Small diagnostic and food laboratories often run several short PCR assays a day, each with its own temperature program. One large machine makes the samples wait for each other. These users need a benchtop real-time PCR instrument with three modules that are loaded and run independently. It heats and cools capped 0.2 mL tubes and reads their fluorescence in four colours through the caps at every cycle.

The instrument stands under a wall shelf, in a room at 15 to 30 °C. It is run from a laboratory computer over Ethernet or USB, and results can also go to a memory stick. Users wear gloves, load strips of eight from straight above, and wipe everything they can reach with 70% ethanol. Spills must not reach mains parts.

| Need | Target or limit |
|---|---|
| Volume | 1,200 instruments a year |
| Tubes | 3 × 32, strips of eight at 9 mm pitch, 17° cone, flat optical caps, 21 to 22.5 mm tall with cap |
| Size when closed | 420 wide, 460 deep, 440 mm high |
| Mass | 35 kg |
| Room for loading | every cap at least 15 mm from the fixed housing, and 6 mm above the surface round it |
| Hand resting on a module open for loading | 80 N |
| Powered motion within a finger's reach | stops or reverses by 30 N |
| Block, average between 50 and 90 °C | heats at 4.5 °C/s, cools at 3.5 °C/s |
| Caps, samples up to 95 °C | no fog; each held down with 1.5 to 4.5 N when the block is full |
| Reading (excitation/emission) | 470/515, 530/560, 580/620, 630/660 nm; one module in 2 s |
| Mains | 100 to 240 V, IEC 60320 C14 inlet, 10 A |
| Safety | no single fault makes the housing live or lets a heater run away |

The designer's answer:

**A hand, a hot lid and the optics want the same space**

The tubes are loaded from above, pressed from above and read from above. Something has to move aside. My first idea is a hinged top that carries lid and optics. But one top over all three modules would lift the lids off running samples whenever one module is loaded, and three separate tops would each need their own optics. The blocks come out instead, as three drawers side by side at 98 mm pitch, and lids and optics stay inside the housing.

The stroke is 140 mm. The caps of the rear row then stand 18 mm in front of the leaning face. With 100 mm they would still be under it. A stepper with a screw of 8 mm lead moves each drawer on a miniature rail in 17.5 turns. The driver senses the motor's load and reverses from 15 N, so no pinch switch is needed along the edge. If that sensing failed, the motor could push far harder than a finger may meet. A motor of this size gives about 0.4 N·m at its full 1.3 A, and with some 60% efficiency in the screw that is 2π × 0.4 × 0.6 / 0.008 = 188 N. A resistor on the driver board therefore fixes the drawer motor's current at 0.13 of the full value, or 0.17 A, which no program can raise. The push then ends at 188 × 0.13 = 24 N, still above the 15 N at which the drawer reverses.

**Getting the heat out of a drawer**

The well block is milled from 6061-T6, with bores between the wells to lighten it. It weighs about 59 g, or 53 J/K. With the elements' ceramics and the samples I count 64 J/K. Heating at 4.5 °C/s takes 64 × 4.5 = 288 W, and cooling at 3.5 °C/s must remove 224 W. Two 40 mm Peltier elements in series on 24 V do both by reversing the current, which is held to 10 A. Their resistance takes 2 × 0.9 × 10 = 18 V and leaves 6 V for the rise of that resistance when warm and for their thermal voltage.

A sink straight under the block is the shortest path. Its fins would reach down to 146 mm above the bench, though, and the drawer opening ends at about 182 mm. The drawer fronts would have to grow by some 36 mm, and hot fins would come out with the tubes. I put the sink at the drawer's rear, where it stays inside the housing even when the drawer is open. An extruded 6063-T6 spreader, 86 × 12 mm, and four 6 mm heat pipes carry the heat back. The spreader weighs 0.6 kg, about 540 J/K. A cooling ramp of 40 °C lasts 11 s and puts at most (224 + 240) × 11 = 5.1 kJ into it, so it warms by some 10 °C even before the sink helps. The shut drawer's fins end 2 mm from a shroud that leads to a fixed 60 mm fan, and a duct takes the air out at the back.

The elements need even pressure. A PPS-GF40 frame presses on the block's flange through four stacks of disc springs of 420 N: 1,680 N over 3,200 mm² is 0.53 MPa. A metal frame would be stronger but would join the block thermally to the spreader.

**Pressing the caps**

Each module has its own program, so each has its own lid. It moves straight down on a screw of 2 mm lead, which locks itself. A black aluminium plate with 32 light holes runs at 105 °C, above the 95 °C samples, so vapour doesn't condense on the caps. The plate meets the caps after 10.5 mm. The last 4 mm compress four springs from 12 to 8 mm. Their free length is 14.3 mm and they give 98 N at the end, so they start at 98 × 2.3 / 6.3 = 36 N. The frame's give should leave about 85 N. A skirt with a foam seal hangs from the carrier, not from the plate, so the seal takes nothing from the caps.

Three lids push up with 294 N, some 84 mm in front of the bulkhead that carries them. That is a twist of 25 N·m. The 4 mm steel bulkhead alone is an open section, so a 30 × 20 × 2 mm tube is welded along it, about six times as stiff in torsion.

**One scanner for 96 wells**

A camera has no moving parts. But the outermost wells are 129.5 mm from the middle, and at most 200 mm is left above the caps. It would look at them at 33°, and through a 4.5 mm hole in a 4 mm plate it would see about a third of the opening. A scanning head looks straight down into every well.

The head has four channels in a row at the 9 mm well pitch, so one sweep reads a row in all colours. A single channel with a filter wheel would need four times the sweeps. Each row takes 63 + 27 = 90 mm. If the three row changes take 0.1 s each, four sweeps have 1.7 s, which means 210 mm/s on average and perhaps 300 at the peak. A screw of 8 mm lead would turn at 2,250 rpm; a belt pulley of 40 mm per turn does it at 450. So the long axis has a belt, with 290 mm of travel, and the short axis, 32 mm, has a screw.

**Frame, shell and how they are made**

A 2 mm galvanised steel chassis carries everything. Four aluminium channel bars tie its walls together, and three of them hold the drawer modules. A drip tray between bars and modules roofs the two supplies and drains at the front.

At 1,200 a year, cover, chassis and brackets are laser-cut and bent, which asks for one thickness per piece and holes clear of the bends. The front has a curved chin, 55 air slots and many screw bosses, so bezel and lower panel are moulded in PC-ABS. Drawer fronts, deck covers, skirts and clamp frames are needed 3,600 times a year and are moulded too. Well blocks, lid plates and the optical head are milled, because their accuracy sets heat flow and alignment, and anodised black. Spreaders are sawn from an extrusion and faced, and sinks are skived. The fascia is routed from hard-coated polycarbonate sheet, which takes ethanol.

I buy rails, steppers, fans, Peltier elements, heaters, optics and two 600 W supplies. Thermal fuses of 139 °C sit in both heaters and in series with the elements. Each painted housing panel has its own earth wire.

**Assembly**

Feet and supplies go into the chassis first. The three drawer modules are built on the bench, screwed to the bars with the drip tray, and lowered in as one deck. The bulkhead follows with its lids and driver boards, then the scanner on its beam. After the upper bar, side fans, main board and exhaust ducts come the front, built up on its own steel frame, then the cover from behind and the rear panel. The drawer fronts sit on slotted angles with 1 mm of setting each way, because only 0.8 mm separates neighbours.

**Check against the brief**

- Volume: processes suit 1,200 a year; not costed.
- Tubes: met, 3 × 32 wells at 9 mm with the 17° cone.
- Size: met, 380 × 414 × 395 mm over the rocker switch.
- Mass: estimated at 31 kg; to be tested.
- Room for loading: met, 17 mm to the face, as the end switch stops the drawer 1 mm early; the shortest tubes stand 7.5 mm above the deck.
- Hand on an open drawer: 80 N at the front edge, 217 mm ahead of the rail carriage's centre, gives 17 N·m on the carriage, before the drawer's own weight. Strength and sag are to be tested.
- Finger: sensing is set to 15 N, and if it fails the fixed limit on the motor's current keeps the push to 24 N; to be tested, also for whether the drawer still runs surely against its cables and the driver still senses 15 N at so small a current. The lids press with 98 N, and over an open drawer's deck a finger fits through 14 mm and can meet the next lid some 76 mm in. A guard between the bays must be added.
- Heating and cooling: estimated at 5.1 and 3.9 °C/s; to be tested, also in a room at 30 °C.
- Caps: about 85 / 32 = 2.7 N each, and with 22.5 mm tubes at most 98 × 7.3 / 6.3 / 32 = 3.5 N; force and fog to be tested.
- Reading: four bands are fitted; time and signal to be tested. The 580/620 channel will be much the weakest.
- Mains: elements 720 W, lids 90, edge heaters 36, fans and boards about 40. At 90% efficiency that is close to 10 A at 100 V, so the supplies are bought with power factor correction; to be tested. Even at a power factor of 0.98 it would be 886 / (0.9 × 0.98 × 100) = 10.05 A, just over the limit. The controller therefore switches the lid heaters off while all three modules ramp at once, which leaves 796 / (0.9 × 0.98 × 100) = 9.0 A and keeps no sample waiting. That current, and whether the lid plates stay above 95 °C for the 10 s or so of a ramp, are to be tested.
- Safety and spills: fuses, earth wires and drip tray are in place; to be tested. The tray ends short of the mains inlet, whose terminals may need a hood.
- Ethanol: the fascia's coating takes it; its routed edges, light bars, paint and PC-ABS are to be tested.
- Operation: Ethernet and USB have openings at the rear, the memory stick on the right; the touch keys are to be tried with gloves.

Some trade-offs remain. Modules that reach their reading step together wait for the one scanner, up to 4 s; whether the buyer still calls that independent is to be asked. The left supply feeds two modules and, when both ramp, gives 2 × (240 + 30 + 12 + 5) = 574 of its 600 W before boards and motors; if these need more than the 26 W left, the two lid heaters must go off too, or the supply must grow. The frame's give makes front and rear rows differ slightly in cap force. A partly filled block needs a lower lid force, which the controller sets from a strain gauge on the carrier. Bleach must be kept off the aluminium.

design.py (build123d, millimetres) builds the pieces and their assembly, and ends with product, the parts list, where each made piece names the folder of its shop programs. Its other words: bodies: what moves as one, the first standing still; joins: how the copies of a body hold; joints: a tree, each at 0 in the pose drawn; stops: copies that meet at the end of a range; couples: gears, screws, belts and cables; springs: their two ends; order: each copy with the way it comes from, and how far; show: about six seconds of the product at work; yearly: how many are made in a year; spec: the ratings, loads, sizes and flows of such a product; harnesses: wires and cables with their ends, holds and runs, cut to length. Part 1 of 3:

FILE: design.py
from functools import cache
from math import cos, radians, sin, tan
from types import SimpleNamespace

from build123d import *


X, Y, Z = Vector(1, 0, 0), Vector(0, 1, 0), Vector(0, 0, 1)
SIDES = (-1, 1)
LOW = (Align.CENTER, Align.CENTER, Align.MIN)
CUT = Mode.SUBTRACT

# Housing; y = 0 is the seam between bezel and cover
WIDTH, BOTTOM, TOP, REAR, CORNER = 380, 19, 395, 360, 25
SKIN, SEAM, WALL, DRAFT = 1.2, 0.3, 3, 0.6  # cover sheet, gap at seams, moulded wall, its draft
EDGE_BREAK = 0.25  # on the cut edges of the housing's sheets
SHUT_OFF = 3  # lean of the faces on which a mould's halves meet
LEAN, BROW_Y, CHIN_Z, CHIN_R = 6, -16, 70, 33  # the face leans back to the brow; the hollow chin starts at CHIN_Z
POD_Z = 126  # centre of the face's lower corners
PANEL_FRONT, PANEL_BACK, PANEL_TOP, EDGE_R = -25, -12, 86, 3  # the blend of the panel's edge runs on up the chin
VENTS, VENT_PITCH, VENT_SIZE, VENT_Z = 55, 6, (3.2, 7), 95
FASCIA_SIZE, FASCIA_R, FASCIA_T, FASCIA_Z, PROUD = (373, 288), 22, 4, 248, 1
BEVEL, OPENING_BEVEL, BEVEL_ANGLE = 2.5, 1.2, 30
LANE, FRONT_Z, FRONT_SIZE, FRONT_R = 98, 208, (97.2, 48.6), 5
LANES = (-LANE, 0, LANE)
OPENING = (2 * LANE + FRONT_SIZE[0] + 2, FRONT_SIZE[1] + 2.4)
BAR_SIZE, BAR_Z = (84, 3), 255
KEY_Z, POWER_KEY = 271, (140, 145)
FOAM_SIZE, KEY_FOAM, POWER_FOAM = (10, 12), 10.5, 24  # free lengths, about 2 more than the gaps
USB_Y, USB_Z, USB_RECESS, USB_MOUTH = -12.5, 151, (17, 27.5), (7.6, 15.2)
LOUVRE_Z, LOUVRE_H, LOUVRE_T, RIBS, RIB_PITCH, RIB_H = 319, 80, 5.2, 13, 6, 3.5
SIDE_FAN_Y, SIDE_FAN_Z, SLOT_L = (116, 196), 311, 74
SOUND_Y, SOUND_Z, SOUND_PITCH, SOUND_D = 46, 59, 5, 2
FOOT_X, FOOT_Y, FOOT_D, FOOT_H = 127.5, (15.5, 316), (38, 30), BOTTOM + SKIN
INLET_X, INLET_Z, INLET_CUT = -135, 80, (27.5, 47.5)  # IEC 60320 C14 with switch

# Frame
STEEL, ALU, BACK_T, PCB = 2, 4, 1.5, 1.6  # sheet and board thicknesses
SET = 1  # room to set the drawer fronts, each way
INNER, CHASSIS_TOP, CHASSIS_REAR, CHASSIS_R = 177.5, 370, 338, 18
OUTER, FLOOR, BACK_Y = INNER + STEEL, FOOT_H + STEEL, 356.5
BOSS_X, TAB_Z, LUG_Z, LUG_X = 168, (70, 300), (120, 230), 120
SUPPLY, SUPPLY_X, SUPPLY_Y = (124, 225, 41), 64, 150
CROSS_Y, CHANNEL, BASE_T, DECK = (29, 140, 225), (40, 20), 5, 92  # the bars stand clear of the supplies' fans
DRIP, DRIP_Y, DRIP_T = (300, 9), (4, 272), 1.5  # drip tray: width and rim
BAR_TOP, SPEAKER_Y, FRAME_LEG = DECK - BASE_T - DRIP_T, 56, 16
UPPER_BAR = (215, 262)  # middle and top of the bar that carries the harnesses
EARTH, BOND_X, BOND_Y, BOND_Z = (-150, 270, FLOOR), (-95, 140), 346, 97  # the earth stud, and the studs that bond the covers

# Drawer
STROKE, DRAWER_LEAD, CARRIAGE_Y, DRAWER_SCREW_Z = 140, 8, 180, 119
TRAY_T, NUT_WALL_Y, BRACKET_Y, FAN_Z, FRONT_BACK = 3, 236, 264, 172, -24
SPREADER_W, SPREADER_T, SPREADER_Y, SPREADER_TOP = 86, 12, (-20, 226), 200
PIPE_X, PIPE_D, PIPE_L, GROOVE = (-24, -8, 8, 24), 6, 200, 6.1
SINK_Y, SINK_L, SINK_BASE, FINS, FIN_T, FIN_PITCH, FIN_H = 187.5, 75, 8, 29, 0.8, 3, 46
BLOCK_Y, PELTIER, PAD_T, SEAL_T, SQUEEZE = 70, (40, 40, 3.5), 0.25, 2.5, 0.5
SPREADER_LOW = SPREADER_TOP - SPREADER_T
SINK_TOP, PAD_HOLE = SPREADER_LOW - PAD_T, 3.4
DUCT_WALL, THROAT = 1.5, 62
SHROUD, EXHAUST = (35, 92, 38, 31.6), (67, 90, 32.3, 32.3)  # length, and the mouth's width and reach below and above the fan's axis
SEAL_SIZE, HEATER_Z, HEATER_H, FUSE_SIZE, FUSE_X = (74, 38), 7, 3.7, (12, 4, 4), -12
BLOCK_Z = SPREADER_TOP + PELTIER[2] + 2 * PAD_T
BLOCK_FLANGE, BLOCK_BODY, BLOCK_R, POCKET_D, POCKET_DEPTH, PROBE_Z = (80, 40, 2), (71, 35, 12.5), 3, 5.5, 11, 9
PITCH, COLUMNS, ROWS = 9, 8, 4  # 0.2 mL strips of eight, at the 9 mm pitch of SBS ware
CONE, MOUTH, LEAD_IN, WELL_DEPTH = 17, 5.7, 0.5, 11  # the standard cone of the 0.2 mL tube
TUBE_L = 21.5  # the standard tube of 21 with its cap; the lid takes 21 to 22.5
CLAMP_H, FLOAT, DISCS_H, COVER_W, COVER_TOP, COVER_REAR, CAPS = 10.5, 0.5, 2.55, 96, 219.5, 100, BLOCK_Z + 2 + TUBE_L
CLAMP_SIZE, SEAL_GROOVE, BOSS_BLEND = (88, 48), (75.9, 39.5), 1.5  # the groove leaves the block's seal room to bulge
DECK_SEAL, DECK_SEAL_W, DECK_SEAL_R = (78.3, 42.3, 2.5), 4, 6.65  # it grips the block's body by 0.35 all round
OUTER_ROW = (ROWS - 1) * PITCH / 2

# Heated lid, drawn raised
LIFT, PRESS, LID_LEAD = 10.5, 4, 2  # travel to the caps, and on against the springs
SKIRT, SKIRT_R, SKIRT_WALL, SKIRT_LUGS = (94, 56), 5.5, 2, (72, 64)
SPONGE, SPONGE_R, SPONGE_W, SPONGE_T, SPONGE_SQUEEZE = (93, 55), 5, 4, 5, 1.5
LID_FORCE = 98  # newtons of the four springs on the caps at full travel; the frame's give leaves about 85
LID_PLATE, LID_R, LIGHT_D, POSTS = (83, 45, 4), 3, 4.5, (76, 36)
SHOULDER, CARRIER_T, SPRING_D, SPRING_WIRE, SPRING_FREE = 16, 4, 7, 0.8, 14.3
STOP_L, PLATE_TRAVEL = 12, 5  # two screws on spring washers stop the plate before its springs are solid
PLATE_Z = CAPS + LIFT
CARRIER_TOP = PLATE_Z + LID_PLATE[2] + SHOULDER
SKIRT_H = CARRIER_TOP - CARRIER_T - (COVER_TOP + LIFT + PRESS + SPONGE_T - SPONGE_SQUEEZE)
LID_SCREW_Y, WEB_Y, WEB_T, WEB_BOTTOM, WEB_TOP, LID_RAIL_Z = 122, 154, 4, 220, 335, 283
CHEEK, TORQUE_TUBE = (108, 62), (30, 20, 2)  # the bulkhead's ends reach forward past the lids; the tube takes its twist

# Scanner
CHANNELS = ((470, 515), (530, 560), (580, 620), (630, 660))  # excitation and emission, nm
OVERRUN = (2, 2.5)  # travel past the outer wells, across and in depth
SWEEP = LANE + (COLUMNS + len(CHANNELS) - 2) * PITCH / 2 + OVERRUN[0]
STEP_OVER = OUTER_ROW + OVERRUN[1]
HEAD_Z, HEAD_W, HEAD_Y, HEAD_H, CAP_H, FOLD = 263, 44, (-23, 14), 12, 13, 8  # FOLD: from LED axis to reading axis
OPTIC_D, APERTURE, FILTER_T, CUBE, CUBE_Z, LENS_Z, FILTER_SEAT = 6, 5, 2, FOLD, 3.5, 1.5, 4.5
CELL = (CUBE + 0.05, FOLD + CUBE + 4.2, 2)  # pocket of a channel: width, length, corner
LED_WELL, DIODE_WELL, WELL_H, DOWEL_D = 6, 7.5, 3, 2
CHANNEL_X = [(k - 1.5) * PITCH for k in range(len(CHANNELS))]
BEAM_Z, BEAM_Y, SWEEP_Y, CLAMP_T = 348, (35, 100), 58, 9
BELT_Y, BELT_Z, BELT_T, BELT_LEAD, PULLEY_X, PULLEY_D, JAW = 82, 338, 1.4, 40, (-167, 151), 11.5, (-13, -3)
BELT_PITCH, JAW_SLOT, JAW_TOOTH = 2, 0.8, 1.2  # the slot takes only the belt's back, so its teeth can't leave theirs
STAGE_Y, STAGE_MOTOR_Y, STAGE_SCREW_Z, STAGE_RAIL, STAGE_LEAD = 69, 14.5, 299, 80, 8
CHAIN, CHAIN_R, CHAIN_END = (10, 12, 7), 18, Vector(10, 35, 359)  # energy chain on its side: link across, high and inside; the mouth of its moving end

# Bought units
RAIL_H, RAIL_PITCH, SLIDER_L, BUFFER_D = 13, 25, 45.4, 8  # miniature rail 12 with the long carriage
SLIDER_STEEL = 32.4  # the carriage's steel block between its plastic end caps, which the switches sense
TRIP = 1  # the switches of drawers and lids make this far from the end of travel
NEMA17, NEMA14 = (42.3, 31), (35.2, 26)  # side and hole pitch
DRAWER_FAN, SIDE_FAN = (60, 25, 50), (50, 10, 40)  # side, depth and hole pitch
CLINCH = {3: (4.2, 6.3, 1.5), 4: (5.4, 7.9, 2), 6: (8.7, 11, 4)}  # self-clinching nuts by thread: shank, body and height
STAGE_Z = BEAM_Z - RAIL_H - CLAMP_T - ALU


def seat(at, up=Z, along=None):
    return Location(Plane(at, x_dir=along, z_dir=up))


def grid(place, wide, long, z=0):
    return [place * Pos(a * wide / 2, b * long / 2, z) for a in SIDES for b in SIDES]


def lanes(places):
    return [Pos(x, 0, 0) * p for x in LANES for p in places]


def turned(place):
    return place * Rot(180, 0, 0)


def guide(place, length, travel, drawn, buffer_side, switches):
    """A ball rail along x of place, with its screws, the buffers at both ends of its travel, and its switches."""
    count = (length - 10) // RAIL_PITCH + 1
    switches = [place * Pos(x, y) * Rot(0, 0, a) for x, y, a in switches]
    return SimpleNamespace(rail=place, slider=place * Pos(drawn, 0, 0), switches=switches, switch_screws=[p * Pos(3, 0, 8) for p in switches],
                           screws=[place * Pos((k - (count - 1) / 2) * RAIL_PITCH, 0, 3.5) for k in range(count)],
                           buffers=[place * Pos(s * (travel + SLIDER_L + BUFFER_D) / 2, buffer_side * 10.5) for s in SIDES])


def drive(place, frame, plate, nut_at=0, wall=0, spin=0):
    """A motor on a plate, with its screws, and its nut, whose tapped flange takes two screws that come through a wall."""
    nut = place * Pos(0, 0, nut_at)
    return SimpleNamespace(motor=place * Rot(0, 0, spin), screws=grid(place, frame[1], frame[1], plate), nut=nut, nut_screws=[nut * Pos(s * 8, 0, wall) for s in SIDES])


def board(place, size, holes, pegs=(), dowels=()):
    """A board about its middle, with the seats of its screws and the holes for a socket's pegs and for dowels."""
    return SimpleNamespace(place=place, size=size, holes=holes, pegs=pegs, dowels=dowels, screws=[place * Pos(x, y, PCB) for x, y in holes])


def on_face(x, z, out=0):
    """A place on the bezel's leaning face."""
    return seat((x, BROW_Y - (TOP - z) * tan(radians(LEAN)), z), (0, -cos(radians(LEAN)), sin(radians(LEAN))), X) * Pos(0, 0, out)


def walls(points):
    return [seat((s * OUTER, y, z), s * X) for s in SIDES for y, z in points]


DRAWER_GUIDE = guide(seat((0, CARRIAGE_Y - STROKE / 2, DECK), Z, -Y), 200, STROKE, -STROKE / 2, -1, [(s * ((STROKE + SLIDER_STEEL) / 2 - TRIP), 24.5, 90) for s in SIDES])
LID_GUIDE = guide(seat((0, WEB_Y, LID_RAIL_Z), -Y, -Z), 75, LIFT + PRESS, -(LIFT + PRESS) / 2, -1, [(TRIP - (LIFT + PRESS + SLIDER_STEEL) / 2, 24.5, 90)])
SWEEP_GUIDE = guide(seat((0, SWEEP_Y, BEAM_Z), -Z, X), 340, 2 * SWEEP, 0, 1, [(150, 18.5, 180)])
STAGE_GUIDE = guide(seat((0, STAGE_Y, STAGE_Z), -Z, Y), STAGE_RAIL, 2 * STEP_OVER, 0, -1, [(-23, 18.5, 180)])
HANGER_Y = BLOCK_Y + HEAD_Y[0] - STEEL
DRAWER_DRIVE = drive(seat((0, BRACKET_Y, DRAWER_SCREW_Z), -Y, -X), NEMA17, STEEL, BRACKET_Y - NUT_WALL_Y, TRAY_T, -90)
LID_DRIVE = drive(seat((0, LID_SCREW_Y, WEB_TOP), -Z, Y), NEMA17, WEB_T, WEB_TOP - CARRIER_TOP, CARRIER_T)
STAGE_DRIVE = drive(seat((0, STAGE_MOTOR_Y, STAGE_SCREW_Z), Y, X), NEMA14, ALU, HANGER_Y - STAGE_MOTOR_Y, STEEL)
SWEEP_DRIVE = drive(seat((PULLEY_X[1], BELT_Y, BEAM_Z + ALU), -Z, X), NEMA14, ALU)

BLOCK, HEAD = Pos(0, BLOCK_Y, SPREADER_TOP), Pos(0, BLOCK_Y, HEAD_Z)
FUSE = Pos(FUSE_X, BLOCK_Y + (BLOCK_BODY[1] + FUSE_SIZE[1]) / 2, BLOCK_Z + HEATER_Z - 0.3)
SINK_PROBE = Pos(-16, 205, SPREADER_TOP)
MAIN_BOARD = board(seat((INNER - 8, 297, 190), -X, -Y), (116, 150), [(x, y) for x in (-33, 52) for y in (-69, 0, 69)], [(-49, -45 + s * 5.7) for s in SIDES])
DRIVER_BOARD = board(seat((0, WEB_Y + WEB_T + 8, 312), Y, -X), (88, 100), [(x, y) for x in (-39, 39) for y in (-45, 0)], [(34 + s * 6.2, -31.3) for s in SIDES])
BLOCK_BOARD = board(Pos(0, 151, SPREADER_TOP + 5), (78, 40), [(x, y) for x in (-34, 34) for y in (-15, 15)], [(s * 5.35, 15.1) for s in SIDES])
HEAD_BOARD = board(HEAD * Pos(0, -4, HEAD_H + CAP_H), (HEAD_W, 36), [(-17, -14), (17, 14)], dowels=[(-17, 14), (10, 14)])
HEAD_DOWELS = [HEAD_BOARD.place * Pos(x, y, 2) for x, y in HEAD_BOARD.dowels]
KEY_BOARD = board(seat((0, -17.5, 263), Y, -X), (300, 32), [(x, 8) for x in (-140, -49, 49, 140)])
USB_BOARD = board(seat((156, USB_Y - 3.5 - PCB, USB_Z - 2), Y, -X), (54, 34), [(-8, -12), (4, 12)])

BEZEL_SCREWS = [seat((s * BOSS_X, STEEL, z), Y) for s in SIDES for z in (115, 225, 355)]
PANEL_SCREWS = [seat((s * x, STEEL, z), Y) for s in SIDES for x, z in ((70, 42), (BOSS_X, 62))]
FRAME_SCREWS = walls([(10.5, z) for z in (100, 215, 345)])
SILL_SCREWS = [seat((s * 153.5, y, BOTTOM), -Z) for s in SIDES for y in (40, 190)]
CROSS_SCREWS = walls([(y + d, BAR_TOP - 16) for y in CROSS_Y for d in (-6, 6)])
UPPER_SEAT = Pos(0, UPPER_BAR[0] - CROSS_Y[0], UPPER_BAR[1] - BAR_TOP)
BAR_SCREWS = walls([(UPPER_BAR[0] + d, UPPER_BAR[1] - 16) for d in (-6, 6)])
BULKHEAD_SCREWS = walls([(60, 251), (136, 230), (136, 264)])
BEAM_SCREWS = walls([(y, BEAM_Z + 15) for y in (66, 124)])
FEET = [Pos(s * FOOT_X, y, FOOT_H) for s in SIDES for y in FOOT_Y]
SUPPLIES = [Pos(s * SUPPLY_X, SUPPLY_Y, FLOOR) for s in SIDES]
SUPPLY_SCREWS = [turned(q) for p in SUPPLIES for q in grid(p, 50, 150, -STEEL)]
SIDE_FANS = [seat((INNER, y, SIDE_FAN_Z), -X, -Z) for y in SIDE_FAN_Y]
SIDE_FAN_SCREWS = [turned(q) for p in SIDE_FANS for q in grid(p, SIDE_FAN[2], SIDE_FAN[2], -STEEL)]
LUG_HOLE = 11
SIDE_LUGS = {s: [seat((s * (WIDTH / 2 - SKIN), BACK_Y, z), -s * X, Y) for z in LUG_Z] for s in SIDES}
TOP_LUGS = [seat((s * LUG_X, BACK_Y, TOP - SKIN), -Z, Y) for s in SIDES]
TAB_SCREWS = [seat((s * BOSS_X, BACK_Y + BACK_T, z), Y) for s in SIDES for z in TAB_Z]
BACK_SCREWS = TAB_SCREWS + [p * seat((BACK_T, 0, LUG_HOLE), X) for p in SIDE_LUGS[-1] + SIDE_LUGS[1] + TOP_LUGS]
STUD_Y, STUD_Z = (25, 125, 245, 325), LOUVRE_H / 2 + 6.5
BASE_SCREWS = [seat((s * 32, y, BAR_TOP - ALU), -Z) for s in SIDES for y in CROSS_Y]
BRACKET_SCREWS = [Pos(s * 26, BRACKET_Y - 16, DECK + STEEL) for s in SIDES]
FAN = seat((0, BRACKET_Y + DRAWER_FAN[1], FAN_Z), -Y, Z)
SHROUD_SEAT, EXHAUST_SEAT = seat((0, BRACKET_Y - STEEL, FAN_Z), -Y, X), seat(FAN.position, Y, -X)
SHROUD_SCREWS, EXHAUST_SCREWS = (grid(p, DRAWER_FAN[2], DRAWER_FAN[2], DUCT_WALL) for p in (SHROUD_SEAT, EXHAUST_SEAT))
TRAY_SCREWS = [seat((s * (SPREADER_W / 2 + TRAY_T), SINK_Y + d, SINK_TOP - SINK_BASE / 2), s * X) for s in SIDES for d in (-31, 0, 31)]
SINK_SCREWS = [Pos(s * 34, SINK_Y + d, SPREADER_TOP) for s in SIDES for d in (-10, 20)]
CLAMP_SCREWS = grid(BLOCK, 68, 52, CLAMP_H)
COVER_SCREWS = [seat((s * 38, y, SPREADER_LOW), -Z) for s in SIDES for y in (2, 32)]  # all outside the housing when the drawer is open
ANGLE_SCREWS = [Pos(s * 32, -10, SPREADER_TOP + STEEL) for s in SIDES]
FRONT_SCREWS = [seat((s * 24, FRONT_BACK + STEEL, 211), Y) for s in SIDES]
POST_SCREWS = grid(Pos(0, BLOCK_Y, CARRIER_TOP), *POSTS)
STOP_SCREWS = [Pos(s * LID_PLATE[0] / 2, BLOCK_Y, CARRIER_TOP) for s in SIDES]
SKIRT_SEAT = Pos(0, BLOCK_Y, CARRIER_TOP - CARRIER_T)
SKIRT_SCREWS = grid(turned(SKIRT_SEAT), *SKIRT_LUGS, SKIRT_WALL)
HANGER_SCREWS = [seat((s * 9, HANGER_Y, HEAD_Z + HEAD_H / 2), -Y) for s in SIDES]
JAW_Y = BELT_Y - (PULLEY_D + BELT_T) / 2
JAW_TEETH = [(x, JAW_Y + (BELT_T - JAW_TOOTH) / 2 + 0.1) for x in range(JAW[0] + 1, JAW[1], BELT_PITCH)]
KEEPER, JAW_REAR = Pos(sum(JAW) / 2, JAW_Y + 3.3, BELT_Z + 3.5), JAW_Y + 6.5
MAST_SCREWS = [Pos(CHAIN_END.X - 2 + s * 6, CHAIN_END.Y + 2.3, STAGE_Z + ALU + STEEL) for s in SIDES]
CHAIN_SCREWS = [Pos(CHAIN_END.X - 8 + s * 4, CHAIN_END.Y + 2 * CHAIN_R + 9, BEAM_Z + ALU + 2) for s in SIDES]
IDLER_SCREW = seat((PULLEY_X[0], BELT_Y, BEAM_Z - 15), -Z)
MOUNT_SIZE, EYE = (12.5, 5), 6  # cable tie mounts: side and height; the bundle runs along their x
DRAWER_SADDLE, BAR_SADDLE = (seat((EYE, y, z), Z, Y) for y, z in ((220, SPREADER_TOP), (UPPER_BAR[0] + 5, UPPER_BAR[1])))  # screwed, as the loop pulls on them
CHAIN_SADDLE = Pos(CHAIN_END.X + 12, CHAIN_END.Y + 2 * CHAIN_R, BEAM_Z + ALU)
SADDLE_SCREW = Pos(0, EYE, 1.2)
LID_MOUNT, BEAM_MOUNT = seat((29, WEB_Y, 269), -Y, -Z), Pos(100, 86, BEAM_Z + ALU)
BASE_MOUNTS = [seat((40.5, y, DECK), Z, Y) for y in (110, 230)]
WALL_MOUNTS = [seat((INNER, y, z), -X, way) for y, z, way in ((170, 356, Y), (250, 305, -Z), (70, 168, Y), (200, 168, Y), (300, 85, Z))]
BAR_MOUNTS = [seat((x, UPPER_BAR[0] + 5, UPPER_BAR[1]), Z, Y) for x in (-19, 19)]
BRACKET_MOUNTS = [seat((s * 31.5, BRACKET_Y, 122), Y, Z) for s in SIDES]
BOND_MOUNT = seat((-INNER, 328, 200), X, Z)
STUDS = {"earth": seat(EARTH, Z, Y), "left bond": seat((BOND_X[0], BOND_Y - 6, FLOOR), Z, -X), "right bond": seat((BOND_X[1], BOND_Y - 6, FLOOR), Z, X),
         "Left panel": seat((SKIN + 1 - WIDTH / 2, BOND_Y, BOND_Z), X, -Z), "Right panel": seat((WIDTH / 2 - SKIN - 1, BOND_Y, BOND_Z), -X, -Z),
         "Top cover": seat((-135, BOND_Y, TOP - SKIN - 1), -Z, -X), "Rear panel": seat((110, BACK_Y - 1, BOND_Z - 7), -Y, X)}  # seats of the rings, whose wires leave along x
CHASSIS_STUDS = [STUDS[name] * Pos(0, 0, -STEEL) for name in ("earth", "left bond", "right bond")]
FLOOR_MOUNTS = [seat((x, y, FLOOR), Z, way) for x, y, way in ((-92, 306, Y), (-5, 300, X))]


def block(xs, ys, zs, mode=Mode.ADD):
    with Locations((min(xs), min(ys), min(zs))):
        Box(*(abs(b - a) for a, b in (xs, ys, zs)), align=Align.MIN, mode=mode)


def drill(seats, d, depth):
    with Locations(*seats):
        Cylinder(d / 2, depth, align=(Align.CENTER, Align.CENTER, Align.MAX), mode=CUT)


def tap_guide(rail):
    drill(rail.screws + rail.buffers + rail.switch_screws, 3, 14)


def slot(seats, d, depth, along):
    """Holes that are drawn out by SET each way, to set what they hold."""
    with BuildSketch(*[Plane(p.position, x_dir=along, z_dir=Plane(p).z_dir) for p in seats]) as slots:
        SlotCenterToCenter(2 * SET, d)
    extrude(slots.sketch, amount=-depth, mode=CUT)


def drill_motor(motor, play=0.7):
    """The motor floats in its holes, and is tightened with its nut run up close."""
    drill([turned(motor.motor)], 22.2 + play, ALU)
    drill(motor.screws, 3.4 + play, ALU)


def drill_nut(motor):
    drill([turned(motor.nut)], 10.4, ALU)
    drill(motor.nut_screws, 3.4, ALU)


def slider_screws(rail, plate):
    return grid(rail.slider, 20, 20, RAIL_H + plate)


def angle(corner, out, up, width, root, leg, t, r=None):
    """Bent sheet: root runs along out to the outside corner, and leg rises from there along up."""
    r = r or t
    with BuildPart() as bent:
        with BuildSketch(Plane(corner, x_dir=out, z_dir=out.cross(up))) as section:
            Polygon((-root, 0), (0, 0), (0, leg), (-t, leg), (-t, t), (-root, t), align=None)
            fillet(section.vertices().sort_by_distance((0, 0, 0))[0], r + t)
            fillet(section.vertices().sort_by_distance((-t, t, 0))[0], r)
        extrude(amount=width / 2, both=True)
    return bent.part


def deburred(sheet, t):
    """A sheet with its cut edges broken on both sides, but for the holes of fasteners, which are 4 across or more."""
    with BuildPart() as part:
        add(sheet)
        across = {e for e in part.edges() if abs(e.length - t) < 0.001}
        cut = [f for f in part.faces() if any(e in across for e in f.edges())]
        chamfer([e for f in cut for e in f.edges() if e not in across and not (e.is_closed and e.radius >= 2)], EDGE_BREAK)
    return part.part


def drafted(place, size, r, height, taper=1):
    """A rounded block that narrows from place upward."""
    with BuildPart() as part:
        with BuildSketch(place):
            Circle(r) if size is None else RectangleRounded(*size, r)
        extrude(amount=height, taper=taper)
    return part.part


def housing_form(inset=0, sunk=0, taper=DRAFT):
    """The front of the housing, inset all round and sunk at the face."""
    rim = inset + PANEL_BACK * tan(radians(taper - DRAFT))  # the inset holds at the lower panel's rear edge
    flat = POD_Z - CHIN_Z
    side = WIDTH / 2 - CORNER
    with BuildPart() as hollow:
        with BuildSketch(Plane.YZ.offset(side)) as chin:
            with Locations((PANEL_FRONT - CHIN_R, CHIN_Z)):
                Circle(CHIN_R + inset)
                Rectangle(2 * (CHIN_R + inset), CHIN_Z + 20, align=(Align.CENTER, Align.MAX))
        revolve(axis=Axis((side, 0, POD_Z), -Y), revolution_arc=90)
        mirror(about=Plane.YZ)
        extrude(chin.sketch, amount=-2 * side)
    with BuildPart() as form:
        add(drafted(seat((0, 0, (TOP + BOTTOM) / 2), -Y, X), (WIDTH - 2 * rim, TOP - BOTTOM - 2 * rim), CORNER - rim, 50, taper))
        split(bisect_by=Plane(on_face(0, TOP, -sunk)), keep=Keep.BOTTOM)
        add(hollow.part, mode=CUT)
    return form.part


def housing_room(sunk=0, taper=DRAFT):
    """The inside of the housing's front, its corners rounded with half the wall."""
    with BuildPart() as room:
        add(housing_form(WALL, sunk + WALL, taper))
        face = room.faces().sort_by_distance(on_face(0, FASCIA_Z).position)[0]
        rim = [e for f in room.faces() if f.bounding_box().max.Y > -1 for e in f.edges() if e.bounding_box().max.Y < -1]
        fillet(set(rim + face.edges()), WALL / 2)
    return room.part


def panel_zone(gap=0):
    """The room that the lower panel takes in the housing's front."""
    with BuildPart() as zone:
        with BuildSketch(Plane.YZ) as side:
            back, top = PANEL_BACK - gap, PANEL_TOP - gap
            Polygon((back, 0), (back, top), (back - 60, top + 60 * tan(radians(DRAFT))), (back - 60, 0), align=None)
            fillet(side.vertices().sort_by_distance((back, top, 0))[0], 3 - gap)
        extrude(amount=WIDTH, both=True)
    return zone.part


def bosses(screws, thickness, length):
    return [drafted(p * Pos(0, 0, -thickness - length), None, 3.6, length, DRAFT) for p in screws]


def pilots(screws, thickness, depth):
    """Cored holes for thread-forming screws that come through a plate."""
    add([drafted(turned(p * Pos(0, 0, -thickness)), None, 1.22, depth, DRAFT) for p in screws], mode=CUT)


def usb_recess():
    with BuildPart() as recess:
        with BuildSketch(Plane((WIDTH / 2, USB_Y, USB_Z), x_dir=Y, z_dir=X)):
            RectangleRounded(*USB_RECESS, 6)
        extrude(amount=-2.4, taper=45)
        with BuildSketch(Plane((WIDTH / 2, USB_Y, USB_Z), x_dir=Y, z_dir=X)):
            RectangleRounded(*USB_MOUTH, 0.8)
        extrude(amount=-4.5)
    return recess.part


def foot_room():
    with BuildPart() as room:
        with Locations(*[(s * FOOT_X, FOOT_Y[0]) for s in SIDES]):
            Cylinder(FOOT_D[0] / 2 + 1, 2 * (FOOT_H + 4))
    return room.part


def make_bezel():
    sunk = FASCIA_T - PROUD
    outside = housing_form()
    with BuildPart() as inside:
        add(bosses(BEZEL_SCREWS, STEEL, 44) + bosses(KEY_BOARD.screws + USB_BOARD.screws, PCB, 28))
        block((WIDTH / 2 - 4.5, WIDTH / 2 - 2), (-42, 0), (USB_Z - 17, USB_Z + 17))
        add(outside, mode=Mode.INTERSECT)
    with BuildPart() as bezel:
        add(outside)
        add(panel_zone(), mode=CUT)
        fillet([bezel.edges().sort_by_distance((s * WIDTH / 2, PANEL_FRONT - 4, PANEL_TOP + 15))[0] for s in SIDES], EDGE_R)
        add(housing_room(sunk), mode=CUT)
        add(inside.part - panel_zone())
        with BuildSketch(on_face(0, FASCIA_Z, -sunk)):
            RectangleRounded(FASCIA_SIZE[0] + 0.8, FASCIA_SIZE[1] + 1, FASCIA_R + 0.4)
        extrude(amount=sunk + 2, dir=-Y, mode=CUT)
        with BuildSketch(Plane.XZ):  # lips under the cover's edge
            with Locations((0, TOP - (SKIN + SEAM + WALL) / 2)):
                Rectangle(WIDTH - 2 * CORNER, WALL - SKIN - SEAM)
            with Locations(*[(s * (WIDTH - SKIN - SEAM - WALL) / 2, z) for s in SIDES for z in (90, 220)]):
                Rectangle(WALL - SKIN - SEAM, 80)
        extrude(amount=-3)
        with BuildSketch(Plane.XZ):
            with Locations((0, FRONT_Z)):
                RectangleRounded(OPENING[0] + 3, OPENING[1] + 3, FRONT_R + 1)
            with Locations(*[(x, BAR_Z - 0.4) for x in LANES]):
                SlotOverall(BAR_SIZE[0] + 1, BAR_SIZE[1] + 1.4)
            with Locations(*[(x, KEY_Z) for x in LANES], POWER_KEY):
                RectangleRounded(FOAM_SIZE[0] + 2, FOAM_SIZE[1] + 2, 1)
        extrude(amount=50, mode=CUT)
        with Locations(*[((k - (VENTS - 1) / 2) * VENT_PITCH, 0, 0) for k in range(VENTS)]):
            add(drafted(seat((0, -45, VENT_Z), Y, X), VENT_SIZE, 1, 23, DRAFT), mode=CUT)
        add(usb_recess(), mode=CUT)
        add(foot_room(), mode=CUT)
        pilots(BEZEL_SCREWS, STEEL, 9)
        pilots(KEY_BOARD.screws + USB_BOARD.screws, PCB, 9)
        add([drafted(p * Pos(0, 0, -50), None, 2.2, 37, DRAFT) for p in BEZEL_SCREWS], mode=CUT)
        add([drafted(p * Pos(0, 0, -30), None, 2.2, 18, DRAFT) for p in USB_BOARD.screws], mode=CUT)
    return bezel.part


def make_lower_panel():
    with BuildPart() as panel:
        add(housing_form())
        add(panel_zone(SEAM), mode=Mode.INTERSECT)
        fillet([e for e in panel.edges() if e.center().Y < PANEL_FRONT + 0.1 and (abs(e.center().X) > WIDTH / 2 - 9 or e.center().Z < BOTTOM + 1) and e.center().Z < PANEL_TOP - 2], EDGE_R)
        add(housing_room(taper=SHUT_OFF), mode=CUT)
        for p in PANEL_SCREWS:
            add(drafted(p * Pos(0, 0, PANEL_FRONT - STEEL + 1), None, 3.4, -PANEL_FRONT - 1, DRAFT))
        pilots(PANEL_SCREWS, STEEL, 22)
    return panel.part


def make_fascia():
    """Its printed key symbols are left off."""
    def up(z):
        return (z - FASCIA_Z) / cos(radians(LEAN))
    with BuildPart() as fascia:
        with BuildSketch():
            RectangleRounded(*FASCIA_SIZE, FASCIA_R)
            with Locations((0, up(FRONT_Z))):
                RectangleRounded(*OPENING, FRONT_R + 0.5, mode=CUT)
        extrude(amount=-FASCIA_T)
        for rim, wide in ((lambda f: f.outer_wire(), BEVEL), (lambda f: f.inner_wires()[0], OPENING_BEVEL)):
            face = fascia.faces().sort_by(Axis.Z)[-1]
            chamfer(rim(face).edges(), wide, wide * tan(radians(BEVEL_ANGLE)), reference=face)
        with BuildSketch():
            with Locations(*[(x, up(BAR_Z)) for x in LANES]):
                SlotOverall(BAR_SIZE[0] + 0.3, BAR_SIZE[1] + 0.3)
        extrude(amount=-FASCIA_T, mode=CUT)
    return fascia.part


def make_light_bar():
    with BuildPart() as bar:
        with BuildSketch():
            SlotOverall(*BAR_SIZE)
        extrude(amount=FASCIA_T + WALL, taper=DRAFT)
        with BuildSketch():
            RectangleRounded(BAR_SIZE[0] + 6, 9, 2)
        extrude(amount=-2)
    return bar.part


def make_foam(length):
    with BuildPart() as foam:  # carries a key's field from its pad to the fascia
        with BuildSketch():
            RectangleRounded(length, FOAM_SIZE[1], 0.5, align=(Align.MIN, Align.CENTER))
        extrude(amount=FOAM_SIZE[0] / 2, both=True)
    return foam.part


def front_form(inset=0):
    with BuildPart() as form:
        add(drafted(seat((0, FRONT_BACK, FRONT_Z), -Y, X), [v - 2 * inset for v in FRONT_SIZE], FRONT_R - inset, 20, DRAFT))
        split(bisect_by=Plane(on_face(0, TOP, PROUD - inset)), keep=Keep.BOTTOM)
        fillet(form.faces().sort_by(Axis.Y)[0].edges(), 1)
    return form.part


def make_drawer_front():
    with BuildPart() as front:
        add(front_form())
        add(front_form(2.2), mode=CUT)
        add(bosses(FRONT_SCREWS, STEEL, 11.2))
        pilots(FRONT_SCREWS, STEEL, 10)
    return front.part


def cover_bend(corner, out, up, root, leg):
    return angle((corner[0], (REAR + SEAM) / 2, corner[1]), out, up, REAR - SEAM, root, leg, SKIN, CORNER - SKIN)


def make_top_cover():
    with BuildPart() as cover:
        add([cover_bend((s * WIDTH / 2, TOP), s * X, -Z, WIDTH / 2, TOP - LOUVRE_Z - LOUVRE_H / 2) for s in SIDES])
    return cover.part


def make_side_panel(side):
    with BuildPart() as panel:
        add(cover_bend((side * WIDTH / 2, BOTTOM), side * X, Z, 42, LOUVRE_Z - LOUVRE_H / 2 - BOTTOM))
        drill(SILL_SCREWS, 4.5, SKIN)
        drill([seat((side * WIDTH / 2, SOUND_Y + (k - (4 - abs(row)) / 2) * SOUND_PITCH, SOUND_Z + row * SOUND_PITCH * sin(radians(60))), side * X)
               for row in range(-2, 3) for k in range(5 - abs(row))], SOUND_D, SKIN)
    return panel.part


def make_louvre():
    """One moulding serves both sides, turned over; z = 0 is the outside."""
    floor = -RIB_H
    with BuildPart() as louvre:
        with BuildSketch(Plane.XZ) as section:
            for s in SIDES:  # flanges behind the covers
                Polygon(*[(s * x, z) for x, z in ((0, -LOUVRE_T), (STUD_Z + 4.5, -LOUVRE_T), (STUD_Z + 4.45, -SKIN), (LOUVRE_H / 2 + 0.2, -SKIN), (LOUVRE_H / 2, floor), (0, floor))[::s]], align=None)
            with Locations((0, floor)), GridLocations(RIB_PITCH, 0, RIBS, 1):
                Trapezoid(3.8, RIB_H, 86, align=(Align.CENTER, Align.MIN))
            fillet(section.vertices().group_by(Axis.Y)[-1], 1.5)
        extrude(amount=-REAR - 1)
        add(drafted(Pos(0, (REAR + SEAM) / 2, -LOUVRE_T), (2 * LOUVRE_H, REAR - SEAM), 1, 6), mode=Mode.INTERSECT)
        with BuildSketch(Plane.XY.offset(-LOUVRE_T)):
            with Locations((0, sum(SIDE_FAN_Y) / 2)), GridLocations(RIB_PITCH, SLOT_L + 2, RIBS - 1, 2):
                Rectangle(RIB_PITCH - 3.8, SLOT_L)
        extrude(amount=LOUVRE_T, mode=CUT)
        studs = [Pos(s * STUD_Z, y, -SKIN) for s in SIDES for y in STUD_Y]
        drill(studs, 5, 1.2)
        drill(studs, 3.4, LOUVRE_T)
    return louvre.part


def make_cover_lug():
    with BuildPart() as lug:
        add(angle((0, 0, 0), X, Z, 16, 16, LUG_HOLE + 7, STEEL))
        drill([seat((0, 0, LUG_HOLE), X)], CLINCH[4][0], STEEL)
    return lug.part


HOST_PORTS = ((MAIN_BOARD.place.position.Z - 45, 17, 14.5), (MAIN_BOARD.place.position.Z - 15, 13.5, 12))  # RJ45 and USB-B: height, width, rise


def make_rear_panel():
    with BuildPart() as panel:
        with BuildSketch(Plane.XZ.offset(-BACK_Y)):
            with Locations((0, (TOP + BOTTOM) / 2)):
                RectangleRounded(WIDTH - 2 * (SKIN + SEAM), TOP - BOTTOM - 2 * (SKIN + SEAM), CORNER - SKIN - SEAM)
            with Locations(*[(s * WIDTH / 2, LOUVRE_Z) for s in SIDES]):
                Rectangle(2 * (LOUVRE_T + SEAM), 2 * STUD_Z + 10, mode=CUT)
            with Locations((INLET_X, INLET_Z)):
                RectangleRounded(*INLET_CUT, 1, mode=CUT)
            with Locations(*[(x, FAN_Z) for x in LANES]), GridLocations(7.6, 0, 11, 1):
                SlotOverall(THROAT - 2 * DUCT_WALL, 5, rotation=90, mode=CUT)
            for z, wide, rise in HOST_PORTS:
                with Locations((MAIN_BOARD.place.position.X - PCB - rise / 2 + 0.5, z)):
                    RectangleRounded(rise, wide, 1, mode=CUT)
        extrude(amount=-BACK_T)
        drill(BACK_SCREWS, 4.5, BACK_T)
    return panel.part


def make_chassis():
    with BuildPart() as chassis:
        for s in SIDES:
            add(angle((s * OUTER, (CHASSIS_REAR + STEEL) / 2, FOOT_H), s * X, Z, CHASSIS_REAR - STEEL, OUTER, CHASSIS_TOP - FOOT_H, STEEL, CHASSIS_R))
            add([angle((s * OUTER, BACK_Y, z), Y, -s * X, 20, 22, 19, STEEL) for z in TAB_Z])
        block((CHASSIS_R + 4 - INNER, INNER - CHASSIS_R - 4), (CHASSIS_REAR, BACK_Y - SEAM), (FOOT_H, FLOOR))
        with BuildSketch(Plane.XY.offset(FOOT_H)):  # air inlets; the drip tray drains through the front row
            with Locations((0, 22)), GridLocations(8, 0, 26, 1):
                SlotOverall(20, 4, rotation=90)
            with Locations((0, SUPPLY_Y)), GridLocations(276, 8, 2, 26):
                SlotOverall(16, 4)
        extrude(amount=STEEL, mode=CUT)
        with BuildSketch(Plane.YZ.offset(-OUTER)):  # air inlet behind the left louvre
            with Locations((sum(SIDE_FAN_Y) / 2, SIDE_FAN_Z + 4)):
                RectangleRounded(2 * SLOT_L, 58, 6)
        extrude(amount=STEEL, mode=CUT)
        drill(SIDE_FANS, SIDE_FAN[0] - 2.5, STEEL)
        drill([seat((OUTER, SPEAKER_Y, SOUND_Z), X)], 24, STEEL)
        drill([turned(p) for p in FEET], CLINCH[6][0], STEEL)
        drill(CROSS_SCREWS + BULKHEAD_SCREWS + FRAME_SCREWS + BAR_SCREWS + SUPPLY_SCREWS + SIDE_FAN_SCREWS, 4.5, STEEL)
        drill(BEAM_SCREWS, 4.3, STEEL)
        drill([turned(p) for p in CHASSIS_STUDS], 4, STEEL)
        drill(TAB_SCREWS + SILL_SCREWS, CLINCH[4][0], 6)
        drill(MAIN_BOARD.screws, CLINCH[3][0], 14)
    return chassis.part


def make_front_frame():
    """Bezel and lower panel are screwed to it on the bench; it is screwed to the chassis from both sides."""
    with BuildPart() as frame:
        add([angle((s * INNER, 0, 205), -Y, -s * X, 318, FRAME_LEG, INNER - BOSS_X + 4.5, STEEL) for s in SIDES])
        block((-BOSS_X, BOSS_X), (0, STEEL), (30, 54))
        drill(BEZEL_SCREWS + PANEL_SCREWS, 3.4, STEEL)
        drill(FRAME_SCREWS, 4, 2 * STEEL)
    return frame.part


def make_cross_bar():
    with BuildPart() as bar:
        wide, deep = CHANNEL
        add([angle((s * INNER, CROSS_Y[0], BAR_TOP), s * X, -Z, 22, INNER, 24, ALU) for s in SIDES])
        add([angle((0, CROSS_Y[0] + s * wide / 2, BAR_TOP), s * Y, -Z, 2 * (INNER - 3 * ALU), wide / 2, deep, ALU) for s in SIDES])
        drill(CROSS_SCREWS, 4, 8)
        drill(lanes(BASE_SCREWS), 4.5, ALU)
        drill(lanes([UPPER_SEAT.inverse() * BAR_SADDLE * SADDLE_SCREW]), 3, 6)
    return bar.part


def make_drip_tray():
    """It roofs the supplies and their terminals, and spills over its front edge; its two corners are shut with sealant."""
    (wide, rim), (front, rear), bend = DRIP, DRIP_Y, 2 * DRIP_T + 0.5
    with BuildPart() as tray:
        add([angle((s * wide / 2, (front + rear - bend) / 2, BAR_TOP), s * X, Z, rear - bend - front, wide / 2, rim, DRIP_T) for s in SIDES])
        add(angle((0, rear, BAR_TOP), Y, Z, wide - 2 * bend, 10, rim, DRIP_T))
        drill(lanes(BASE_SCREWS), 4.5, ALU + DRIP_T)
    return tray.part


def make_module_base():
    with BuildPart() as base:
        with BuildSketch(Plane.XY.offset(DECK)):
            with Locations((0, 4)):
                RectangleRounded(LANE - 4, BRACKET_Y, 3, align=(Align.CENTER, Align.MIN))
        extrude(amount=-BASE_T)
        tap_guide(DRAWER_GUIDE)
        drill(BASE_SCREWS + BRACKET_SCREWS, 4, 12)
    return base.part


def make_drive_bracket():
    with BuildPart() as bracket:
        add(angle((0, BRACKET_Y, DECK), Y, Z, 76, 24, FAN_Z + THROAT / 2 - DECK, STEEL))
        drill_motor(DRAWER_DRIVE)
        drill([SHROUD_SEAT], DRAWER_FAN[0] - 3, STEEL)
        drill(SHROUD_SCREWS + BRACKET_SCREWS, 4.5, DUCT_WALL + STEEL)
    return bracket.part


def duct_form(length, wide, below, above, inset=0):
    with BuildPart() as form:
        with BuildSketch(Plane.XY.offset(inset)):
            RectangleRounded(THROAT - 2 * inset, THROAT - 2 * inset, 3 - inset)
        with BuildSketch(Plane.XY.offset(length)):
            with Locations((0, (above - below) / 2)):
                RectangleRounded(wide - 2 * inset, above + below - 2 * inset, 3 - inset)
        loft()
    return form.part


def make_duct(size):
    """The shroud leads from the fins of the shut drawer to the fan, the exhaust duct from the fan to the rear slots."""
    with BuildPart() as duct:
        add(duct_form(*size))
        add(duct_form(*size, DUCT_WALL), mode=CUT)
        drill([Pos(0, 0, DUCT_WALL)], DRAWER_FAN[0] - 3.4, DUCT_WALL)
        drill(grid(Pos(), DRAWER_FAN[2], DRAWER_FAN[2], DUCT_WALL), 4.5, DUCT_WALL)
    return duct.part


def make_carriage():
    """Its sides carry the sink, and its rear wall takes the nut."""
    front, length, z = SINK_Y - SINK_L / 2, SINK_L + 1, DECK + RAIL_H
    with BuildPart() as tray:
        add([angle((s * (SPREADER_W / 2 + TRAY_T), front + length / 2, z), s * X, Z, length, SPREADER_W / 2 + TRAY_T, SINK_TOP + 2 - z, TRAY_T) for s in SIDES])
        add(angle((0, NUT_WALL_Y, z), Y, Z, SPREADER_W - 2 * TRAY_T, 12, 28, TRAY_T))
        drill_nut(DRAWER_DRIVE)
        drill(slider_screws(DRAWER_GUIDE, TRAY_T) + TRAY_SCREWS, 3.4, TRAY_T)
    return tray.part


def make_spreader():
    with BuildPart() as spreader:
        with BuildSketch(Plane.XZ.offset(-SPREADER_Y[1])):
            with Locations((0, SPREADER_LOW + SPREADER_T / 2)):
                Rectangle(SPREADER_W, SPREADER_T)
            with Locations(*[(x, SPREADER_LOW) for x in PIPE_X]):  # open grooves, in which the pipes are bedded in filled epoxy
                SlotOverall(2 * GROOVE, GROOVE, rotation=90, mode=CUT)
        extrude(amount=SPREADER_Y[1] - SPREADER_Y[0])
        drill(SINK_SCREWS + COVER_SCREWS, 3.4, SPREADER_T)
        drill(ANGLE_SCREWS + BLOCK_BOARD.screws + [DRAWER_SADDLE * SADDLE_SCREW], 3, 30)
        drill(CLAMP_SCREWS, 4, 30)
        drill([SINK_PROBE], 1.6, 4)
    return spreader.part


def make_heat_sink():
    with BuildPart() as sink:
        with Locations((0, SINK_Y, SINK_TOP - SINK_BASE)):
            Box(SPREADER_W, SINK_L, SINK_BASE, align=LOW)
            with Locations(*[(FIN_T / 2 - SPREADER_W / 2 + k * FIN_PITCH, 0, -FIN_H) for k in range(FINS)]):
                Box(FIN_T, SINK_L, FIN_H, align=LOW)
        drill(SINK_SCREWS, 3, SPREADER_T + PAD_T + 5.5)
        drill(TRAY_SCREWS, 3, TRAY_T + 7.5)
    return sink.part


def make_thermal_pad():
    with BuildPart() as pad:
        with BuildSketch():
            RectangleRounded(2 * PELTIER[0], PELTIER[1], 1)
        extrude(amount=PAD_T)
    return pad.part


def make_sink_pad():
    with BuildPart() as pad:
        with BuildSketch():
            RectangleRounded(SPREADER_W, SINK_L, 1)
            with Locations(*[(p.position.X, p.position.Y - SINK_Y) for p in SINK_SCREWS]):
                Circle(PAD_HOLE / 2, mode=CUT)
        extrude(amount=PAD_T)
    return pad.part


def well_radius(depth):
    return MOUTH / 2 - (depth - LEAD_IN) * tan(radians(CONE / 2))


def make_well_block():
    top = BLOCK_BODY[2]
    with BuildPart() as wells:
        for size, r in ((BLOCK_FLANGE, 1), (BLOCK_BODY, BLOCK_R)):
            with BuildSketch():
                RectangleRounded(*size[:2], r)
            extrude(amount=size[2])
        with Locations((0, 0, top - WELL_DEPTH)), GridLocations(PITCH, PITCH, COLUMNS, ROWS):
            Cone(well_radius(WELL_DEPTH), well_radius(0), WELL_DEPTH, align=LOW, mode=CUT)
        with Locations((0, 0, top - LEAD_IN)), GridLocations(PITCH, PITCH, COLUMNS, ROWS):
            Cone(MOUTH / 2, MOUTH / 2 + LEAD_IN, LEAD_IN, align=LOW, mode=CUT)
        with Locations((0, 0, top)), GridLocations(PITCH, PITCH, COLUMNS - 1, ROWS - 1):  # lightening bores
            Hole(POCKET_D / 2, POCKET_DEPTH)
        drill([seat((0, BLOCK_BODY[1] / 2, PROBE_Z), Y)], 1.6, 4)
    return wells.part


def make_block_seal():
    with BuildPart() as seal:
        with BuildSketch():
            RectangleRounded(*SEAL_SIZE, BLOCK_R)
            RectangleRounded(*BLOCK_BODY[:2], BLOCK_R, mode=CUT)
        extrude(amount=SEAL_T)
    return seal.part


def clamp_room():
    flange = BLOCK_Z - SPREADER_TOP + BLOCK_FLANGE[2]
    with BuildPart() as room:
        add(drafted(Pos(), [v + 0.7 for v in BLOCK_FLANGE[:2]], 1, flange))
        add(drafted(Pos(), SEAL_GROOVE, BLOCK_R, flange + SEAL_T - SQUEEZE))
        for s in SIDES:  # ways out for the leads; they and the gap under the rim are shut with silicone sealant that is left off
            add(drafted(Pos(s * PELTIER[0] / 2, BLOCK_FLANGE[1] / 2), (14, 12), 1, 4, SHUT_OFF))
    return room.part


def make_clamp_frame():
    """It floats over the spreader, so that its disc springs load the block's flange and the elements with 1680 N."""
    feet, high = [BLOCK.inverse() * p * Pos(0, 0, FLOAT - CLAMP_H) for p in CLAMP_SCREWS], CLAMP_H - FLOAT
    with BuildPart() as frame:
        add(drafted(Pos(0, 0, FLOAT), CLAMP_SIZE, 3, high))
        add([drafted(p, None, 4.9, high) for p in feet])
        fillet([e for e in frame.edges() if e.is_interior], BOSS_BLEND)
        add(clamp_room(), mode=CUT)
        with BuildSketch():
            RectangleRounded(BLOCK_BODY[0] + 1, BLOCK_BODY[1] + 1, BLOCK_R + 0.5)
        extrude(amount=CLAMP_H, mode=CUT)
        add([drafted(p, None, 2.15, high, -DRAFT) for p in feet], mode=CUT)
    return frame.part


def deck_form(inset=0, beyond=5, taper=SHUT_OFF):
    """The deck cover's section, carried on beyond its open ends; its sides lean, as the mould shuts along them."""
    length = COVER_REAR - FRONT_BACK - 0.5
    return drafted(Pos(0, COVER_REAR - length / 2, SPREADER_LOW - 1), (COVER_W - 2 * inset, length + 2 * beyond), 0.8, COVER_TOP - inset - SPREADER_LOW + 1, taper)


def make_deck_cover():
    """With the drawer open it lifts straight off, and bares the clamp and the front's setting screws."""
    under = COVER_TOP - 2
    with BuildPart() as cover:
        add(deck_form())
        add(deck_form(-1, 0, DRAFT), mode=Mode.INTERSECT)
        fillet(cover.edges().filter_by(Axis.Y).group_by(Axis.Z)[-1], 2)
        add(deck_form(2), mode=CUT)
        add([drafted(seat((p.position.X, p.position.Y, under), -Z), None, 3.3, under - SPREADER_TOP, DRAFT) for p in COVER_SCREWS])
        add([drafted(seat((s * 43, COVER_REAR - 3, under), -Z, X), (6, 1.8), 0.4, under - SPREADER_TOP, DRAFT) for s in SIDES])  # rear feet
        fillet([e for e in cover.edges() if abs(e.center().Z - under) < 0.01 and abs(e.center().X) > 1], 1)
        add(drafted(Pos(0, COVER_REAR - 1.1, COVER_TOP), (88, 1.4), 0.4, 1.5))  # keeps spills off the leads
        pilots(COVER_SCREWS, SPREADER_T, under - SPREADER_TOP)
        with BuildSketch(Plane.XY.offset(COVER_TOP)):
            with Locations((0, BLOCK_Y)):
                RectangleRounded(BLOCK_BODY[0] + 2, BLOCK_BODY[1] + 2, BLOCK_R + 1)
        extrude(amount=-2, mode=CUT)
    return cover.part


def make_gasket(size, r, wide, t):
    with BuildPart() as gasket:
        with BuildSketch():
            RectangleRounded(*size[:2], r)
            offset(amount=-wide, mode=CUT)
        extrude(amount=t)
    return gasket.part

def make_front_angle():
    with BuildPart() as bracket:
        add(angle((0, FRONT_BACK, SPREADER_TOP), -Y, Z, 76, 21, 17, STEEL))
        slot(FRONT_SCREWS, 3.2, STEEL, Z)
        slot(ANGLE_SCREWS, 3.2, STEEL, X)
    return bracket.part


def make_bulkhead():
    back = WEB_Y + WEB_T
    with BuildPart() as bulkhead:
        block((-INNER + 12, INNER - 12), (WEB_Y, back), (WEB_BOTTOM, WEB_TOP - 12))
        add(angle((0, back, WEB_TOP), Z, -Y, 2 * LANE + 54, 16, back - LID_SCREW_Y + 21, WEB_T))
        add([angle((s * INNER, back, WEB_BOTTOM + CHEEK[1] / 2), s * X, -Y, CHEEK[1], 16, CHEEK[0], WEB_T) for s in SIDES])
        with BuildSketch(Plane.XZ.offset(-WEB_Y)):  # ways for the lids' wires
            with Locations(*[(x + 30, 251) for x in LANES]):
                RectangleRounded(24, 18, 5)
        extrude(amount=-WEB_T, mode=CUT)
        for x in LANES:
            with Locations((x, 0, 0)):
                tap_guide(LID_GUIDE)
                drill_motor(LID_DRIVE)
                drill(DRIVER_BOARD.screws, 3, 14)
        drill(BULKHEAD_SCREWS, 4, 8)
    return bulkhead.part


def make_torque_tube():
    wide, high, wall = TORQUE_TUBE
    with BuildPart() as tube:
        with BuildSketch(Plane.YZ):
            with Locations((WEB_Y + WEB_T + wide / 2, WEB_BOTTOM + 1 + high / 2)):
                RectangleRounded(wide, high, 2 * wall)
                offset(amount=-wall, mode=CUT)
        extrude(amount=INNER - 2 * WEB_T, both=True)
    return tube.part


def make_lid_carrier():
    z = CARRIER_TOP - CARRIER_T
    with BuildPart() as carrier:
        with BuildSketch(Plane.XY.offset(z)):
            with Locations((0, BLOCK_Y)):
                RectangleRounded(SKIRT[0], SKIRT_LUGS[1] + 10, 4)
                RectangleRounded(COLUMNS * PITCH - 2, ROWS * PITCH - 2, 4, mode=CUT)
        extrude(amount=CARRIER_T)
        add(angle((-10, WEB_Y - RAIL_H, z), Y, Z, 60, 42, 53, CARRIER_T))  # the wires pass on its right
        drill(POST_SCREWS, 4.5, CARRIER_T)
        drill(SKIRT_SCREWS + STOP_SCREWS, 3, SKIRT_WALL + CARRIER_T)
        drill_nut(LID_DRIVE)
        drill(slider_screws(LID_GUIDE, CARRIER_T), 3.4, CARRIER_T)
    return carrier.part


def make_lid_plate():
    with BuildPart() as plate:
        with BuildSketch():
            RectangleRounded(*LID_PLATE[:2], LID_R)
            with GridLocations(PITCH, PITCH, COLUMNS, ROWS):
                Circle(LIGHT_D / 2, mode=CUT)
        extrude(amount=LID_PLATE[2])
        drill(grid(Pos(0, 0, LID_PLATE[2]), *POSTS), 3, LID_PLATE[2])
    return plate.part


def skirt_room():
    with BuildPart() as room:
        add(drafted(turned(Pos()), [v - 2 * SKIRT_WALL for v in SKIRT], SKIRT_R - SKIRT_WALL, SKIRT_H - SKIRT_WALL))
        add(drafted(turned(Pos(23, SKIRT[1] / 2)), (12, 10), 1, SKIRT_H - 4, SHUT_OFF))  # way for the heater's leads
    return room.part


def make_lid_skirt():
    """It hangs from the carrier round the plate, so that its seal takes nothing from the springs."""
    with BuildPart() as skirt:
        add(drafted(turned(Pos()), SKIRT, SKIRT_R, SKIRT_H))
        with BuildSketch():
            with GridLocations(SKIRT_LUGS[0], 0, 2, 1):
                RectangleRounded(9, SKIRT_LUGS[1] + 9, 4)
        extrude(amount=-SKIRT_WALL)
        add(skirt_room(), mode=CUT)
        with BuildSketch():
            RectangleRounded(LID_PLATE[0] + 2, LID_PLATE[1] + 2, 1)
        extrude(amount=-SKIRT_H, mode=CUT)
        drill(grid(Pos(), *SKIRT_LUGS), 3.4, SKIRT_WALL)
    return skirt.part


def make_lid_spring():
    with BuildPart() as spring:
        Cylinder(SPRING_D / 2, SHOULDER - CARRIER_T, align=LOW)
        Cylinder(SPRING_D / 2 - SPRING_WIRE, SHOULDER - CARRIER_T, align=LOW, mode=CUT)
    return spring.part


def make_scan_beam():
    with BuildPart() as beam:
        block((-INNER + 12, INNER - 12), BEAM_Y, (BEAM_Z, BEAM_Z + ALU))
        block((-INNER + 1, INNER - 1), (BEAM_Y[0], 53), (BEAM_Z, BEAM_Z + ALU))
        for s in SIDES:  # the ears reach back, so that their screws stand far apart
            add(angle((s * INNER, BEAM_Y[1] - 21.5, BEAM_Z), s * X, Z, 43, 16, 21, ALU))
            block((s * INNER, s * (INNER - ALU)), (BEAM_Y[1], 131), (BEAM_Z + 9, BEAM_Z + 21))
        block((122, 132), (BEAM_Y[0], 49), (BEAM_Z, BEAM_Z + ALU), CUT)  # way for the switch's lead
        tap_guide(SWEEP_GUIDE)
        drill_motor(SWEEP_DRIVE, 1.4)  # the motor slides in its holes to tighten the belt
        drill(BEAM_SCREWS, 4, 8)
        drill([IDLER_SCREW], 4, 20)
        drill(CHAIN_SCREWS + [CHAIN_SADDLE * SADDLE_SCREW], 3, 8)
    return beam.part
